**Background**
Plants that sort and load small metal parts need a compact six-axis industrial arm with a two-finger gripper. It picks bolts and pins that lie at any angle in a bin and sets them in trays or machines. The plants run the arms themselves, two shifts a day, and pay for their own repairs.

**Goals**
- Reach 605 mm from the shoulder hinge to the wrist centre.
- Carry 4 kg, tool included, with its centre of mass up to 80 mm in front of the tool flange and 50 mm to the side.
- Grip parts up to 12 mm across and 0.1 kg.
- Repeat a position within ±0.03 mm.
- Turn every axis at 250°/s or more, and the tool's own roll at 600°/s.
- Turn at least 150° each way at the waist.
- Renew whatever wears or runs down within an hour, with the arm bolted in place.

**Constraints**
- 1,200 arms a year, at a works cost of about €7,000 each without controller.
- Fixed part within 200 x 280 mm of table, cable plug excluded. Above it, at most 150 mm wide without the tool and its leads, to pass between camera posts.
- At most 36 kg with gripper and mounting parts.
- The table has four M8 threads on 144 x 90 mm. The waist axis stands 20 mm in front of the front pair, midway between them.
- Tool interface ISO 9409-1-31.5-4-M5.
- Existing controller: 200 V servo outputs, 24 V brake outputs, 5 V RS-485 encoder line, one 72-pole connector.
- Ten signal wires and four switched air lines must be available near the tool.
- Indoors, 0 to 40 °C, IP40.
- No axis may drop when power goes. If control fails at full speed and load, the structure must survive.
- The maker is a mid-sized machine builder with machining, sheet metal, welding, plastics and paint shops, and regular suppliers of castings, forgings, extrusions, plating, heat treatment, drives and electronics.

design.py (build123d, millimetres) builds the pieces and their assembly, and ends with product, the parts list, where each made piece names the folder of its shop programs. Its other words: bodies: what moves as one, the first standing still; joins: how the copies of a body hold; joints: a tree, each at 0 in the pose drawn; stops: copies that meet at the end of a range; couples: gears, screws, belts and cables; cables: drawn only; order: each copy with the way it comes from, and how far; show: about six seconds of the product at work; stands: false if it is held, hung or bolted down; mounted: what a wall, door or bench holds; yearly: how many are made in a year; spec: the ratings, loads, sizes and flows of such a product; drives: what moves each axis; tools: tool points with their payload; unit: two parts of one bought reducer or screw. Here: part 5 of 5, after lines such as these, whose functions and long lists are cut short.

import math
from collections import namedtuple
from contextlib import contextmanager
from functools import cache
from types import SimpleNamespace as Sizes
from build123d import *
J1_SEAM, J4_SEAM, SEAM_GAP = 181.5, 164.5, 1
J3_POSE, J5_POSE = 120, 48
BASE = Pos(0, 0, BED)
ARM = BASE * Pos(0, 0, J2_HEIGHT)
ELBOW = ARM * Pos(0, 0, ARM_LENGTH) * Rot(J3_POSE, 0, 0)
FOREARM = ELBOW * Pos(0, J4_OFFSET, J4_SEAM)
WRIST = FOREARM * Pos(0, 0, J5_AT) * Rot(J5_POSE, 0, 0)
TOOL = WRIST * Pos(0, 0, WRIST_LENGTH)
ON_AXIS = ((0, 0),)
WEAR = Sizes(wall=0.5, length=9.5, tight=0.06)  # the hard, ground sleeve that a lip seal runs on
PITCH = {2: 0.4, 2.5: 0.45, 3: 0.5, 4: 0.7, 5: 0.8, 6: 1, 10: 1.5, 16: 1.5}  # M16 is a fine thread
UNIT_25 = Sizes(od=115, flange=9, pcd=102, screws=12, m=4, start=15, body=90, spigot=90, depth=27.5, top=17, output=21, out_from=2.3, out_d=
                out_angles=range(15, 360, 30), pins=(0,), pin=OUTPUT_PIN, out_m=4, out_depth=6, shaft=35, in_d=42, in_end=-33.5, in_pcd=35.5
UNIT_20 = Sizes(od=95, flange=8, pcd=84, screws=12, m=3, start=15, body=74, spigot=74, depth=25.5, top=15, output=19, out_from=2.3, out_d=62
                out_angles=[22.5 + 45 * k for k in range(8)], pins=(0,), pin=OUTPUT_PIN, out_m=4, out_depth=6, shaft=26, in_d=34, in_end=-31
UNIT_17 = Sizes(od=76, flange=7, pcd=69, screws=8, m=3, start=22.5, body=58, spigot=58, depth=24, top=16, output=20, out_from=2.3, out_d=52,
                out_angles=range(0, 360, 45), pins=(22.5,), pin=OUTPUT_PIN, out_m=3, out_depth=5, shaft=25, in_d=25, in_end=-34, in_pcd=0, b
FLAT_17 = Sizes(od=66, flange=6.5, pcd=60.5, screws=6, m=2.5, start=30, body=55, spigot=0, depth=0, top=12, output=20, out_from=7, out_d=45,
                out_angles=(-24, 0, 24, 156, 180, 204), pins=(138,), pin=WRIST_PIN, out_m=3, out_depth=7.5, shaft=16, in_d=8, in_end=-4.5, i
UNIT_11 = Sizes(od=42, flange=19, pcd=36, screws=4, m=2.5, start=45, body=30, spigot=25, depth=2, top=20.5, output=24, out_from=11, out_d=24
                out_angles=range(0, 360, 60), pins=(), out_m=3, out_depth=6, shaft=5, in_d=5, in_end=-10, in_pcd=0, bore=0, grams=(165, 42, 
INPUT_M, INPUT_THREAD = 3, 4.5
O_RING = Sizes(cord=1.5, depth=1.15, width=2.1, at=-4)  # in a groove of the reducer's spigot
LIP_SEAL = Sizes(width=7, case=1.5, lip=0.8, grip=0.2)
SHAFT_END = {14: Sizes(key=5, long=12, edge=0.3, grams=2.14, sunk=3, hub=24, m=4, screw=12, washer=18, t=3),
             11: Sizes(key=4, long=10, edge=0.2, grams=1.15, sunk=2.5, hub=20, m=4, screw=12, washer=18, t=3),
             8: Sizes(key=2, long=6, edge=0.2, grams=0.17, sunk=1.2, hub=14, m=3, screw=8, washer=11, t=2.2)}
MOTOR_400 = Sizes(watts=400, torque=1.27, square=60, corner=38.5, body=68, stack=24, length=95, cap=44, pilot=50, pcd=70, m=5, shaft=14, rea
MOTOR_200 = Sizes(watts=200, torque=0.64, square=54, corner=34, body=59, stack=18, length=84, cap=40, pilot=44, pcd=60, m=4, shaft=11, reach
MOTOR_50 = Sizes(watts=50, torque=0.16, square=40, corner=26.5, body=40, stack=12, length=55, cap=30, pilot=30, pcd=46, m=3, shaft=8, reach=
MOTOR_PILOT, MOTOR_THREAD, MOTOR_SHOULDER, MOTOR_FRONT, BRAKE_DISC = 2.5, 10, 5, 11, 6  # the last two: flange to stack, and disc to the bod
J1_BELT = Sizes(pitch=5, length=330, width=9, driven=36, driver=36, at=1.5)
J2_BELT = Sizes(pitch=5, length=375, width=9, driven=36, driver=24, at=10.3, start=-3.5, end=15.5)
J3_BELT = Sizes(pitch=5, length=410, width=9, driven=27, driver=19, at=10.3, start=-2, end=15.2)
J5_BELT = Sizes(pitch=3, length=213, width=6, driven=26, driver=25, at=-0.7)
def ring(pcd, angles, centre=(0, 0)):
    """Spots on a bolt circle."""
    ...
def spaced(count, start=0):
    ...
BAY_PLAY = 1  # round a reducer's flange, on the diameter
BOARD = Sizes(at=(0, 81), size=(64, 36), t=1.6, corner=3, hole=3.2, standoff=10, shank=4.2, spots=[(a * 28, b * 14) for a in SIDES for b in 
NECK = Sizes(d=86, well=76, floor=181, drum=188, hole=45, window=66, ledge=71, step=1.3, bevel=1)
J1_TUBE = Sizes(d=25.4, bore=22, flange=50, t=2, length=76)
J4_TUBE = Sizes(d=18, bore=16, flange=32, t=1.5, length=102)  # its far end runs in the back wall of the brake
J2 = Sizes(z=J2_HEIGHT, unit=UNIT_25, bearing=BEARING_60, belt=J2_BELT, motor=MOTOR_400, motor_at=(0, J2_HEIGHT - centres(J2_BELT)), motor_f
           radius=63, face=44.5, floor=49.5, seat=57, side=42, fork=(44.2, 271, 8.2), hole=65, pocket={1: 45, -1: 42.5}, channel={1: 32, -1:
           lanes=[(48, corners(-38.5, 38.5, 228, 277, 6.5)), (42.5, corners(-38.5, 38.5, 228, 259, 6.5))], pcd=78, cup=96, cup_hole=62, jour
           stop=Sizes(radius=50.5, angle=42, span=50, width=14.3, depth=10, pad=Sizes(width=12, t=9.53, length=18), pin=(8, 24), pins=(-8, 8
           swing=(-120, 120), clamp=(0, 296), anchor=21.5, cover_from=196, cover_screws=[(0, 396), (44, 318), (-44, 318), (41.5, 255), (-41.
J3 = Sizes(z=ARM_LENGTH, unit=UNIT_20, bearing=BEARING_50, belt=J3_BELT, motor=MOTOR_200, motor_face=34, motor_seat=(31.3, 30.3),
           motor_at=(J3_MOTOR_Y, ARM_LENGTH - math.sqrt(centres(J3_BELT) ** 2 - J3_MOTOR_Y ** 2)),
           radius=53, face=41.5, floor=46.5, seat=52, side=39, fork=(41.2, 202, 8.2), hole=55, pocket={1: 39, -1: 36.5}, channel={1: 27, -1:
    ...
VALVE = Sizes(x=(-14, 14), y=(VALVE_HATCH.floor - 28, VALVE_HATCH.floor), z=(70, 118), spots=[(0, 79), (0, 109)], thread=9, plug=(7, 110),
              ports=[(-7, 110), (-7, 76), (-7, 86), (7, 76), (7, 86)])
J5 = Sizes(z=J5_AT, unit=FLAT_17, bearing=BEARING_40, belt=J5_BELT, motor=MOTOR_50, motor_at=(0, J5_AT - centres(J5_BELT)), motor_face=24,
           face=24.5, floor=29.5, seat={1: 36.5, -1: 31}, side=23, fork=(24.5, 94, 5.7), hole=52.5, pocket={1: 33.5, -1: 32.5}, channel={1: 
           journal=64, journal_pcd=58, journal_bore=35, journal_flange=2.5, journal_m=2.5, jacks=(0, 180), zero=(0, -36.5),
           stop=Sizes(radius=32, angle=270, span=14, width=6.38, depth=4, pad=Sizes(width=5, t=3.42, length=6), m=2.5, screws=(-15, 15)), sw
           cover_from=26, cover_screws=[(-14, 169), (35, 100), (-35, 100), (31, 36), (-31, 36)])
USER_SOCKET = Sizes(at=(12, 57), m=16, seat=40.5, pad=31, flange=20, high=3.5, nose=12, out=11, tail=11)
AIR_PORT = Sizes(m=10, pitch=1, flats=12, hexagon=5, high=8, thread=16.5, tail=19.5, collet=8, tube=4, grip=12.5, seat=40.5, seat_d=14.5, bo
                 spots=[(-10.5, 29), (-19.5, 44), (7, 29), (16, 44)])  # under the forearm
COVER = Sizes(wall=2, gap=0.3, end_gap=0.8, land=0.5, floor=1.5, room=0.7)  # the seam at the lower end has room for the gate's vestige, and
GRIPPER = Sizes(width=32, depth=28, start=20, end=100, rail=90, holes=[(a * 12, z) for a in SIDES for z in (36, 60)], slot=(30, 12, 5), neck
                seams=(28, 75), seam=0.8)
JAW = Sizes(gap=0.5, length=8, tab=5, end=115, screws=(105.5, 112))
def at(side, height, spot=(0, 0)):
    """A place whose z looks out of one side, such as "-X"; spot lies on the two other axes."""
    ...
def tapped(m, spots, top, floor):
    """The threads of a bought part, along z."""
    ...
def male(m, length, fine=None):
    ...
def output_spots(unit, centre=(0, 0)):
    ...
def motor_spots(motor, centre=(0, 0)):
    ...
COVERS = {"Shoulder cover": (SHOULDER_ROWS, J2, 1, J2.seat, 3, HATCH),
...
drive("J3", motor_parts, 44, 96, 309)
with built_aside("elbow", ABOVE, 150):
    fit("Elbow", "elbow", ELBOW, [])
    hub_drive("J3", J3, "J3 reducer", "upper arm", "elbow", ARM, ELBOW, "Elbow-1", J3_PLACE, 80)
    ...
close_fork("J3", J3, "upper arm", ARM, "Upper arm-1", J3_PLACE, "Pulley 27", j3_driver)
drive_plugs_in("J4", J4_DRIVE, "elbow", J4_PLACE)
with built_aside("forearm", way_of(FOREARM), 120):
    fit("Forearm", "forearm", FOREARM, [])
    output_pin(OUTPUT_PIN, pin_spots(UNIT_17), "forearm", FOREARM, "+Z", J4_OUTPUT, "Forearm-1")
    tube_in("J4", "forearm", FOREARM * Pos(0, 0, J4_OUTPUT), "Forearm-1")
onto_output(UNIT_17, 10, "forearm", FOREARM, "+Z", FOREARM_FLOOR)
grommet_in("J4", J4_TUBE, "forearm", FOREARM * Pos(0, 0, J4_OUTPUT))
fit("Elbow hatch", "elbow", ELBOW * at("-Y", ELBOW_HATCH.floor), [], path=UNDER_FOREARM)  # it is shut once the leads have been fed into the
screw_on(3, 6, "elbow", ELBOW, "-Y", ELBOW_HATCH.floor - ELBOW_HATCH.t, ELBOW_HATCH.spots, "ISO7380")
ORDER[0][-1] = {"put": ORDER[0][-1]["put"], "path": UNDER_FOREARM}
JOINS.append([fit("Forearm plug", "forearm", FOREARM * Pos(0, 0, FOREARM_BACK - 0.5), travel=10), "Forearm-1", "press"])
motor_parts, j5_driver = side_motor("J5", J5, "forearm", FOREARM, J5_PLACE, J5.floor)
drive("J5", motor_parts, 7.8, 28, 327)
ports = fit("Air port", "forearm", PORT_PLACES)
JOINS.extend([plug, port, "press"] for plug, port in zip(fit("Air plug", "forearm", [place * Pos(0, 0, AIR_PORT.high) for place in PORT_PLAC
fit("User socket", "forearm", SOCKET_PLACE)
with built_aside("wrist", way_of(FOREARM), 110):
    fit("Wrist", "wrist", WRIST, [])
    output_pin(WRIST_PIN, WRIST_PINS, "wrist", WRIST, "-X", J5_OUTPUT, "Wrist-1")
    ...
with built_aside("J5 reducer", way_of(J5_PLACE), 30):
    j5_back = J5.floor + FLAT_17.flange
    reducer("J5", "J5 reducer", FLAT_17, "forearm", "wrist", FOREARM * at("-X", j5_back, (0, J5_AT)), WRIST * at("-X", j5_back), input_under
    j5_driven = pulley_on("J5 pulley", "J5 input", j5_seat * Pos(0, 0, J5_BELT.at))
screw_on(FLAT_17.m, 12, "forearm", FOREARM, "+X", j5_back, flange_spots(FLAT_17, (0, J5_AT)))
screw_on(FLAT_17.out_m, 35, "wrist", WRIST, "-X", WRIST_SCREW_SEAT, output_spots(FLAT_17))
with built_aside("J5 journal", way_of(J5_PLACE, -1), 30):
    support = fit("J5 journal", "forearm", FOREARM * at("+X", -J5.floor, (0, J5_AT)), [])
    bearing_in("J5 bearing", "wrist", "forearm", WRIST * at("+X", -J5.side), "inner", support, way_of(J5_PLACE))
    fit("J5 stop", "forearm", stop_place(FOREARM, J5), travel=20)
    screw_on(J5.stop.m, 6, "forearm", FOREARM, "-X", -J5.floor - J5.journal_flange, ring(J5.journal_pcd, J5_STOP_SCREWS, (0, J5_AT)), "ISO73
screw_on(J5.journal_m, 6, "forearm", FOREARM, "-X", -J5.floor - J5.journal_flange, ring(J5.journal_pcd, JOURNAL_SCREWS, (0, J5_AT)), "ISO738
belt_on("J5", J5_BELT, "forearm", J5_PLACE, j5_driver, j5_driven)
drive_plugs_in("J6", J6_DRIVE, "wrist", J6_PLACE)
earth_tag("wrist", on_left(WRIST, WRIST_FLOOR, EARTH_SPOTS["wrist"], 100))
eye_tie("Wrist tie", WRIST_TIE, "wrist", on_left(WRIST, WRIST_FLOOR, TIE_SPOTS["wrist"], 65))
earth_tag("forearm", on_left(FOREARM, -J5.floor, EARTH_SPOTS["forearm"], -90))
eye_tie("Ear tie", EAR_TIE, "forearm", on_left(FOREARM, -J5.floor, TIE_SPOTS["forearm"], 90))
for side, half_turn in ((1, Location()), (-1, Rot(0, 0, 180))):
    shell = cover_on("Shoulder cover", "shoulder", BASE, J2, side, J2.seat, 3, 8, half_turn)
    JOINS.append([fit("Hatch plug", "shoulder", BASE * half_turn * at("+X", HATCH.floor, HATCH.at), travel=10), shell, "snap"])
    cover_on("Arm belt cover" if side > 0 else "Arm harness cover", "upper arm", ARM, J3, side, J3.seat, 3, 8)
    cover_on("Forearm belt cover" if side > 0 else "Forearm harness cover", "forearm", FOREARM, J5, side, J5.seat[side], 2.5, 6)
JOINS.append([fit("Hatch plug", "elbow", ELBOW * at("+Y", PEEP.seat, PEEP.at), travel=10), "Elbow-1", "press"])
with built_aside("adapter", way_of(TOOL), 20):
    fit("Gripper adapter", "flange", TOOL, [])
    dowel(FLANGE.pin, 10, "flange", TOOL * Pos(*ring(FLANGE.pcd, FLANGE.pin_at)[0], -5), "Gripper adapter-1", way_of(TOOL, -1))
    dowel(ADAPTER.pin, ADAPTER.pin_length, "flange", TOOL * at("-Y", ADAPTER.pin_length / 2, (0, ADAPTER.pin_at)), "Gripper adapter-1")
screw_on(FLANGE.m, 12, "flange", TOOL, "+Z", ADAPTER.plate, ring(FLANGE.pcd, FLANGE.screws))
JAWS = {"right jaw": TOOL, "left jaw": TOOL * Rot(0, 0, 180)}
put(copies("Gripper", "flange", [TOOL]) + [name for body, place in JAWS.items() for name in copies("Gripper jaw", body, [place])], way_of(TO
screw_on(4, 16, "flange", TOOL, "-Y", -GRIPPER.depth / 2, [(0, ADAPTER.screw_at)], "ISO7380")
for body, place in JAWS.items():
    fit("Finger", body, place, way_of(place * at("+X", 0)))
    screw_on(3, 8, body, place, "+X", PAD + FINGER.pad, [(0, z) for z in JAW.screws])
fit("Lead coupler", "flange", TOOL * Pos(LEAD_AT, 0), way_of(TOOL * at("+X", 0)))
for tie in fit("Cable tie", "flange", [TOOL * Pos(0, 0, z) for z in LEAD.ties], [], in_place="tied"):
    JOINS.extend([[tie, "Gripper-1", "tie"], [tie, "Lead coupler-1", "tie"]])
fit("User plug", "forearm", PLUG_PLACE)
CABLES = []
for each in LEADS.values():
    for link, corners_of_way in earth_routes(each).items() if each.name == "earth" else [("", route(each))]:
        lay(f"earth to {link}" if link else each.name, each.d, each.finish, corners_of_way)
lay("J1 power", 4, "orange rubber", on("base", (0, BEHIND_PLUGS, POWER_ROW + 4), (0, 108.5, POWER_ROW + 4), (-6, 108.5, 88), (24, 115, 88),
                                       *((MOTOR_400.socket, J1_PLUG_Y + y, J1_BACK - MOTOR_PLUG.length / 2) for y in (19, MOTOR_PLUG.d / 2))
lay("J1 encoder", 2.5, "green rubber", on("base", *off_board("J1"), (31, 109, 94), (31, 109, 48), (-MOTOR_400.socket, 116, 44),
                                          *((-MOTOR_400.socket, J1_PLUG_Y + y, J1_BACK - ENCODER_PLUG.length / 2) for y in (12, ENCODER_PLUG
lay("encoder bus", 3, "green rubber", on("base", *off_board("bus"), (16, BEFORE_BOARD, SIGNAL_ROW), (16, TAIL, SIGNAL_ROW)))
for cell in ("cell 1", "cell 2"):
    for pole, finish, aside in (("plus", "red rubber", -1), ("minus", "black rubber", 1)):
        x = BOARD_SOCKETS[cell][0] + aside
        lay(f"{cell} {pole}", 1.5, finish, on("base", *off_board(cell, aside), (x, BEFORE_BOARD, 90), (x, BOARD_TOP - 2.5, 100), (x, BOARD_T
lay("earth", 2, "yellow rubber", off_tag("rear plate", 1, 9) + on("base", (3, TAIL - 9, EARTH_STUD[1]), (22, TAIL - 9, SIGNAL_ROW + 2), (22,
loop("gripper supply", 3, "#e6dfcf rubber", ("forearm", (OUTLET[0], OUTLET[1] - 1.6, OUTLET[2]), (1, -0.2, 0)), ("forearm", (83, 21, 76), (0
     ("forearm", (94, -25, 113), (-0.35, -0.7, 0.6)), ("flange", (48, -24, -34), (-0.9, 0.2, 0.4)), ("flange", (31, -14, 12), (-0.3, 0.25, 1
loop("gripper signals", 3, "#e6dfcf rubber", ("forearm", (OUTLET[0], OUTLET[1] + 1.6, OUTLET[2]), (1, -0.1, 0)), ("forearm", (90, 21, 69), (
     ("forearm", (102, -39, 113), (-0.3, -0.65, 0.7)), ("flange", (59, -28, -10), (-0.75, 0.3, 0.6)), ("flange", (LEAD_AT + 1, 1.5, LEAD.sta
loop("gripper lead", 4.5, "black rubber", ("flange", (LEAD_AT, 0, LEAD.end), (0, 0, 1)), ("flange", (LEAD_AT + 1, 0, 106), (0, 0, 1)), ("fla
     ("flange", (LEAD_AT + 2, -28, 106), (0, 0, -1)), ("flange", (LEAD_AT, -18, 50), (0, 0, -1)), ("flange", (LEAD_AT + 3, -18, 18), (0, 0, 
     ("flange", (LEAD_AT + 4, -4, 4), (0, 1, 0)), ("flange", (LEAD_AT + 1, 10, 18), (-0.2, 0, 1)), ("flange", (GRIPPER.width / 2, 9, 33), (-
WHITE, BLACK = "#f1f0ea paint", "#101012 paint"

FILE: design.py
def made(material, finish, *names):
    return {name: {"folder": name.lower().replace(" ", "_"), "material": material, "finish": finish} for name in names}


def bought(name, material, finish, grams, **words):
    return {"bought": name, "material": material, "finish": finish, "grams": grams, **words}


PIECES |= made("aluminium A356", WHITE, "Base", "Shoulder", "Upper arm", "Elbow", "Forearm")  # the foundry sends them out to be heat-treated to T6
PIECES |= made("PC-ABS", "#f1f0ea plastic", *COVERS)
PIECES |= made("aluminium 6061-T6", BLACK, "Wrist", "Wrist nose")
PIECES |= made("aluminium 6061-T6", "aluminium", "J4 sleeve", "J6 sleeve", "Gripper adapter", "Motor plate", "Post")
PIECES |= made("aluminium 6063-T6", "aluminium", *PULLEYS)
PIECES |= made("steel C45", "blackened steel", "J2 carrier", "J3 carrier", "J2 journal", "J3 journal", "J5 journal", "J4 rotor shaft", "J6 rotor shaft")
PIECES |= made("steel C45", "blackened steel", "J2 stop", "J3 stop", "J5 stop")
PIECES |= made("aluminium 1050-H14", "aluminium", "J2 stop pad", "J3 stop pad", "J5 stop pad")
PIECES |= made("steel C45", "nickel", "Tool flange")
PIECES |= made("stainless steel 420", "stainless steel", "Finger")
PIECES |= made("steel DC01", "zinc steel", "Harness clamp")
PIECES |= made("steel DC01", WHITE, "Elbow hatch")
PIECES |= made("mild steel S235", "zinc steel", "Bottom plate", "Clamp bracket", "Rear plate", "Cell hatch")
PIECES |= made("mild steel S235", WHITE, "Valve hatch")
PIECES |= made("mild steel S235", "#8fa595 paint", "Bed plate")
PIECES |= made("acetal (POM)", "white plastic", "J1 tube", "J4 tube")
PIECES |= made("FR4", "green plastic", "Encoder board")
for axis, unit, name in (("J1", UNIT_25, "size 25, hollow shaft 29, 80 to 1, 63 N m"), ("J2", UNIT_25, "size 25, high-torque type, hollow shaft 29, 80 to 1, 82 N m"),
                         ("J3", UNIT_20, "size 20, high-torque type, hollow shaft 21, 80 to 1, 44 N m"), ("J4", UNIT_17, "size 17, slim flange, hollow shaft 19, 80 to 1, 22 N m"),
                         ("J5", FLAT_17, "size 17, flat, 100 to 1, 16 N m, peak 37"), ("J6", UNIT_11, "size 11, 50 to 1, 3.5 N m, crossed rollers for a tilting moment of 25 N m")):
    name = "strain wave reducer with output bearing and pilot, " + name
    PIECES[f"{axis} reducer housing"] = bought(name, "alloy steel", "grey steel", unit.grams[0])
    PIECES[f"{axis} reducer output"] = bought(name, "bearing steel", "bright steel", unit.grams[1],
                                              threads=tapped(unit.out_m, output_spots(unit), unit.output, unit.output - unit.out_depth))
    PIECES[f"{axis} reducer input"] = bought(name, "alloy steel", "bright steel", unit.grams[2],
                                             threads=tapped(INPUT_M, ring(unit.in_pcd, spaced(6)) if unit.in_pcd else [], unit.in_end, unit.in_end + INPUT_THREAD))
PIECES["J5 reducer input"]["threads"] = tapped(SHAFT_END[FLAT_17.in_d].m, ON_AXIS, FLAT_17.in_end, FLAT_17.in_end + end_thread(FLAT_17.in_d))
for motor in (MOTOR_400, MOTOR_200, MOTOR_50):
    name = f"AC servo motor {motor.watts} W, short type for robot joints, 200 V, {motor.torque} N m, 6000 rpm, with 24 V brake and absolute encoder"
    PIECES[f"Motor {motor.watts} W"] = bought(name, "aluminium", "black paint", motor.grams[0], threads=tapped(motor.m, motor_spots(motor), 0, -MOTOR_THREAD))
    end = SHAFT_END[motor.shaft]
    PIECES[f"Motor {motor.watts} W shaft"] = bought(name, "alloy steel", "bright steel", motor.grams[1], threads=tapped(end.m, ON_AXIS, motor.reach, motor.reach - end_thread(motor.shaft)))
    PIECES[f"Key {end.key}x{end.key}x{end.long}"] = bought(f"parallel key DIN6885 A {end.key} x {end.key} x {end.long}, steel C45", "steel C45", "bright steel", end.grams)
    PIECES[f"End washer {end.washer}"] = bought(f"shaft end washer {end.washer} x {end.t}, countersunk for M{end.m}", "steel", "blackened steel", round(end.washer ** 2 * end.t / 180, 1))
for axis, belt in (("J1", J1_BELT), ("J2", J2_BELT), ("J3", J3_BELT), ("J5", J5_BELT)):
    PIECES[f"{axis} belt"] = bought(f"timing belt round-tooth {belt.pitch} mm, low backlash, {belt.width} wide, endless, {belt.length} long", "rubber CR", "black rubber",
                                    round(belt.length * belt.width * belt.pitch / 1250, 1), flexible=True)
for (name, pulley), grams in zip(KEYED.items(), (67, 28, 17, 9, 8)):
    PIECES[name] = bought(f"timing pulley round-tooth {pulley.belt.pitch} mm, low backlash, {pulley.teeth} teeth, {'flanged, ' * pulley.flanged}bore {pulley.shaft} with keyway",
                          "aluminium", "aluminium", grams)
for axis, name, grams in (("J2", "ball bearing 6812-2RS C4, 60 x 78 x 10", (60.5, 42.7)), ("J3", "ball bearing 6810-2RS C4, 50 x 65 x 7", (30.5, 20.7)),
                          ("J5", "ball bearing 6808-2RS, 40 x 52 x 7", (15.7, 16.2)), ("J4", "ball bearing 6805-ZZ, 25 x 37 x 7", (13, 9)),
                          ("J6", "ball bearing 685-ZZ, 5 x 11 x 5", (1.3, 0.7))):
    for part, mass in zip(("outer", "inner"), grams):
        PIECES[f"{axis} bearing {part} ring"] = bought(name, "bearing steel", "ground steel", mass)
for axis, motor, brake, grams in (("J4", "50 x 8, bore 26, 0.25 N m", "0.4 N m", (83, 33, 20, 10, 125, 25)), ("J6", "25 x 14, bore 6.5, 0.11 N m", "0.12 N m", (38, 14, 5, 2, 32, 5))):
    for part, name, finish, mass in zip(("stator", "rotor", "encoder", "encoder hub", "brake", "brake hub"),
                                        2 * [f"frameless torque motor {motor}, 200 V, coils moulded in epoxy"] + 2 * [f"absolute multi-turn encoder kit {axis}, 17 bit, 5 V"] + 2 * [f"spring-applied brake {brake}, 24 V"],
                                        ("black plastic", "nickel", "green plastic", "steel", "blackened steel", "steel"), grams):
        PIECES[f"{axis} {part}"] = bought(name, "steel", finish, mass)
for unit in (UNIT_25, UNIT_20, UNIT_17):
    PIECES[f"O-ring {unit.spigot}"] = bought(f"O-ring {unit.spigot - 3} x {O_RING.cord}, NBR 70", "rubber NBR", "black rubber", round(unit.spigot / 150, 1))
for axis, shaft, unit, grams in (("J1", NECK.d, UNIT_25, 24), ("J2", J2.cup, UNIT_25, 19), ("J3", J3.cup, UNIT_20, 14)):
    PIECES[f"{axis} seal"] = bought(f"rotary shaft seal {shaft} x {unit.od + BAY_PLAY} x {LIP_SEAL.width}, NBR", "rubber NBR", "black rubber", grams)
    PIECES[f"Wear sleeve {shaft}"] = bought(f"shaft wear sleeve {shaft} x {WEAR.length}, 55 HRC, plunge-ground", "hardened stainless steel", "ground steel", round(shaft * 0.115, 1))
for m in (2.5, 3):
    PIECES[f"Limiter M{m}"] = bought(f"compression limiter for M{m}, {COVER.floor} long", "steel", "zinc steel", 0.1)
for name in ("Hub tie", "Ear tie", "Wrist tie"):
    PIECES[name] = bought("cable tie 3.6 x 150 with screw eye M3, nylon, 180 N", "PA6", "white plastic", 0.6, flexible=True)
for name, tube_sizes, grams in (("J1 grommet", J1_TUBE, 3), ("J4 grommet", J4_TUBE, 1.5)):
    PIECES[name] = bought(f"split multi-hole cable grommet {tube_sizes.bore}", "rubber NBR", "black rubber", grams)
GRIPPER_NAME = "parallel gripper with servo motor, gearbox and two racks, 24 V, 14 mm stroke, 60 N"
PIECES |= {
    "Motor plug": bought("keyed motor plug, angled, 6 poles with leading earth, 250 V 10 A", "PA6", "black plastic", 3),
    "Power plug": bought("keyed flat plug, 36 poles with leading earths, 250 V 10 A", "PA6", "black plastic", 14),
    "Signal plug": bought("keyed flat plug, 18 poles, 50 V 3 A", "PA6", "grey plastic", 7),
    "Stator plug": bought("keyed flat plug, angled, 3 poles, 250 V 3 A", "PA6", "black plastic", 0.5),
    "Encoder plug": bought("keyed flat plug, angled, 5 poles, 50 V 1 A", "PA6", "green plastic", 0.3),
    "Brake plug": bought("keyed flat plug, angled, 2 poles, 50 V 1 A", "PA6", "white plastic", 0.2),
    "Clamp liner": bought("self-adhesive sponge rubber strip 14 x 2", "NBR foam", "black rubber", 0.5),
    "Stop sleeve": bought("urethane sleeve 15 x 12 x 15, 95 Shore A", "polyurethane rubber", "black rubber", 1.3),
    "Standoff": {"bought": f"STANDOFF M3x{BOARD.standoff}"},
    "Robot connector": bought("rectangular panel connector, 72 poles, 250 V 10 A", "zinc", "grey paint", 115),
    "Air port": bought("push-in bulkhead union M10x1 for tube 4, hexagon 12, 27.5 long", "brass", "nickel", 13, threads=male(AIR_PORT.m, AIR_PORT.thread, AIR_PORT.pitch)),
    "Air plug": bought("push-in blanking plug 4", "PP", "white plastic", 0.3),
    "Cell holder": bought("battery holder 2 x AA, each cell with its own two leads and plug", "PP", "black plastic", 10),
    "Cell": bought("primary cell ER14505, size AA, lithium thionyl chloride, 3.6 V 2.6 Ah", "steel", "blue plastic", 18),
    "Earth tag": bought("ring terminal M4, 4 mm2", "copper", "tin", 1),
    "Earth tag M3": bought("ring terminal M3, 4 mm2", "copper", "tin", 0.8),
    "Shoulder plug": bought("rubber blanking plug 66", "rubber EPDM", "#f1f0ea rubber", 10),
    "Forearm plug": bought("rubber blanking plug 44.5", "rubber EPDM", "#f1f0ea rubber", 5),
    "Hatch plug": bought("rubber blanking plug 20", "rubber NBR", "dark grey rubber", 1),
    "Valve block": bought("manifold with two 5/2 double solenoid valves, 24 V 0.35 W, push-in 4", "aluminium", "grey plastic", 110,
                          threads=[{"male": False, "d": 4, "pitch": PITCH[4], "from": [x, VALVE.y[1], z], "to": [x, VALVE.y[1] - VALVE.thread, z]} for x, z in VALVE.spots]),
    "User socket": bought("panel connector M12, 12 poles, thread M16x1.5", "brass", "nickel", 18, threads=male(USER_SOCKET.m, USER_SOCKET.tail) + [
        {"male": True, "d": USER_SOCKET.nose, "pitch": 1, "from": [0, 0, USER_SOCKET.high + USER_SOCKET.out], "to": [0, 0, USER_SOCKET.high]}]),
    "User plug": bought("angled cable plug M12, 12 poles, with coupling nut", "PA6", "black plastic", 22,
                        threads=[{"male": False, "d": USER_SOCKET.nose, "pitch": 1, "from": [0, 0, 0], "to": [0, 0, USER_SOCKET.out]}]),
    "Gripper": bought(GRIPPER_NAME, "aluminium", "aluminium", 230),
    "Gripper jaw": bought(GRIPPER_NAME, "steel", "steel", 9,
                          threads=[{"male": False, "d": 3, "pitch": PITCH[3], "from": [PAD, 0, z], "to": [JAW.gap, 0, z]} for z in JAW.screws]),
    "Lead coupler": bought("in-line cable coupler M8, 8 poles", "PA6", "black plastic", 12),
    "Cable tie": bought("cable tie 3.6 x 140, nylon, 180 N", "PA6", "white plastic", 0.7, flexible=True)}


def main_axis(name, on, moves, place, axis, limits, pose=0):
    return {"name": name, "type": "hinge", "on": on, "moves": moves, "at": [round(v, 3) for v in place.position], "axis": axis, "range": [v - pose for v in limits]}


ACROSS = [1, 0, 0]
JAW_SLIDES = [{"name": body, "type": "slide", "on": "flange", "moves": body, "at": [round(v, 3) for v in (TOOL * Pos(0, 0, GRIPPER.rail + 3)).position],
               "axis": way_of(place * at("+X", 0)), "range": [-JAW.gap, GRIPPER.stroke]} for body, place in JAWS.items()]

product = {
    "name": "Six-axis industrial robot arm, 605 mm reach, 4 kg, with gripper",
    "yearly": 1200,
    "pieces": PIECES,
    "bodies": BODIES,
    "joins": JOINS,
    # The ranges are the controller's. J1 meets its stop 1 degree further on, J2, J3 and J5 half a degree; J4 and J6 have no stops.
    "joints": [main_axis("J1", "base", "shoulder", BASE * Pos(0, 0, J1_SEAM), ABOVE, (-170, 170)),
               main_axis("J2", "shoulder", "upper arm", ARM, ACROSS, J2.swing),
               main_axis("J3", "upper arm", "elbow", ELBOW, ACROSS, J3.swing, J3_POSE),
               main_axis("J4", "elbow", "forearm", FOREARM, way_of(FOREARM), (-160, 160)),
               main_axis("J5", "forearm", "wrist", WRIST, ACROSS, J5.swing, J5_POSE),
               main_axis("J6", "wrist", "flange", TOOL, way_of(TOOL), (-360, 360)),
               *HINGES, *JAW_SLIDES],
    "stops": [{"joint": "right jaw", "at": GRIPPER.stroke, "between": ["Gripper jaw-1", "Gripper-1"]},
              {"joint": "right jaw", "at": -JAW.gap, "between": ["Finger-1", "Finger-2"]}],
    "couples": [*COUPLES, {"follows": "left jaw", "drive": "right jaw", "ratio": 1, "between": ["Gripper jaw-2", "Gripper jaw-1"], "unit": True}],
    "drives": [*DRIVES, {"joint": "right jaw", "by": ["Gripper-1", "Gripper jaw-1"], "rated": 60, "peak": 60, "speed": 40}],
    "tools": [{"on": "Tool flange-1", "at": [round(v, 2) for v in TOOL.position], "payload_kg": 4}],
    "cables": CABLES,
    "order": ORDER[0],
    "show": [{"move": {"J1": -35, "J2": 12, "J3": -25, "J5": 25, "J6": 60, "right jaw": GRIPPER.stroke}, "seconds": 1.2},
             {"move": {"J2": 32, "J3": -22, "J5": 2}, "seconds": 0.8},
             {"move": {"right jaw": 2}, "seconds": 0.3},
             {"move": {"J2": -5, "J3": -35, "J5": 30}, "seconds": 0.8},
             {"move": {"J1": 60, "J4": 90, "J5": 0, "J6": -120}, "seconds": 1.3},
             {"move": {"J2": 25, "J3": -15, "J4": 0, "J5": 2}, "seconds": 0.9},
             {"move": {"right jaw": GRIPPER.stroke}, "seconds": 0.3},
             {"move": {"J1": 0, "J2": 0, "J3": 0, "J5": 0, "J6": 0, "right jaw": 0}, "seconds": 1.2}],
    "spec": {"grams": 32400,  # 0.5 kg for the tool and 3.9 kg for the bed plate are estimates
             "mates": [["Tool flange-1", "PCD 31.5"]]},
    "stands": False,
    "mounted": ["Bed plate-1"]}
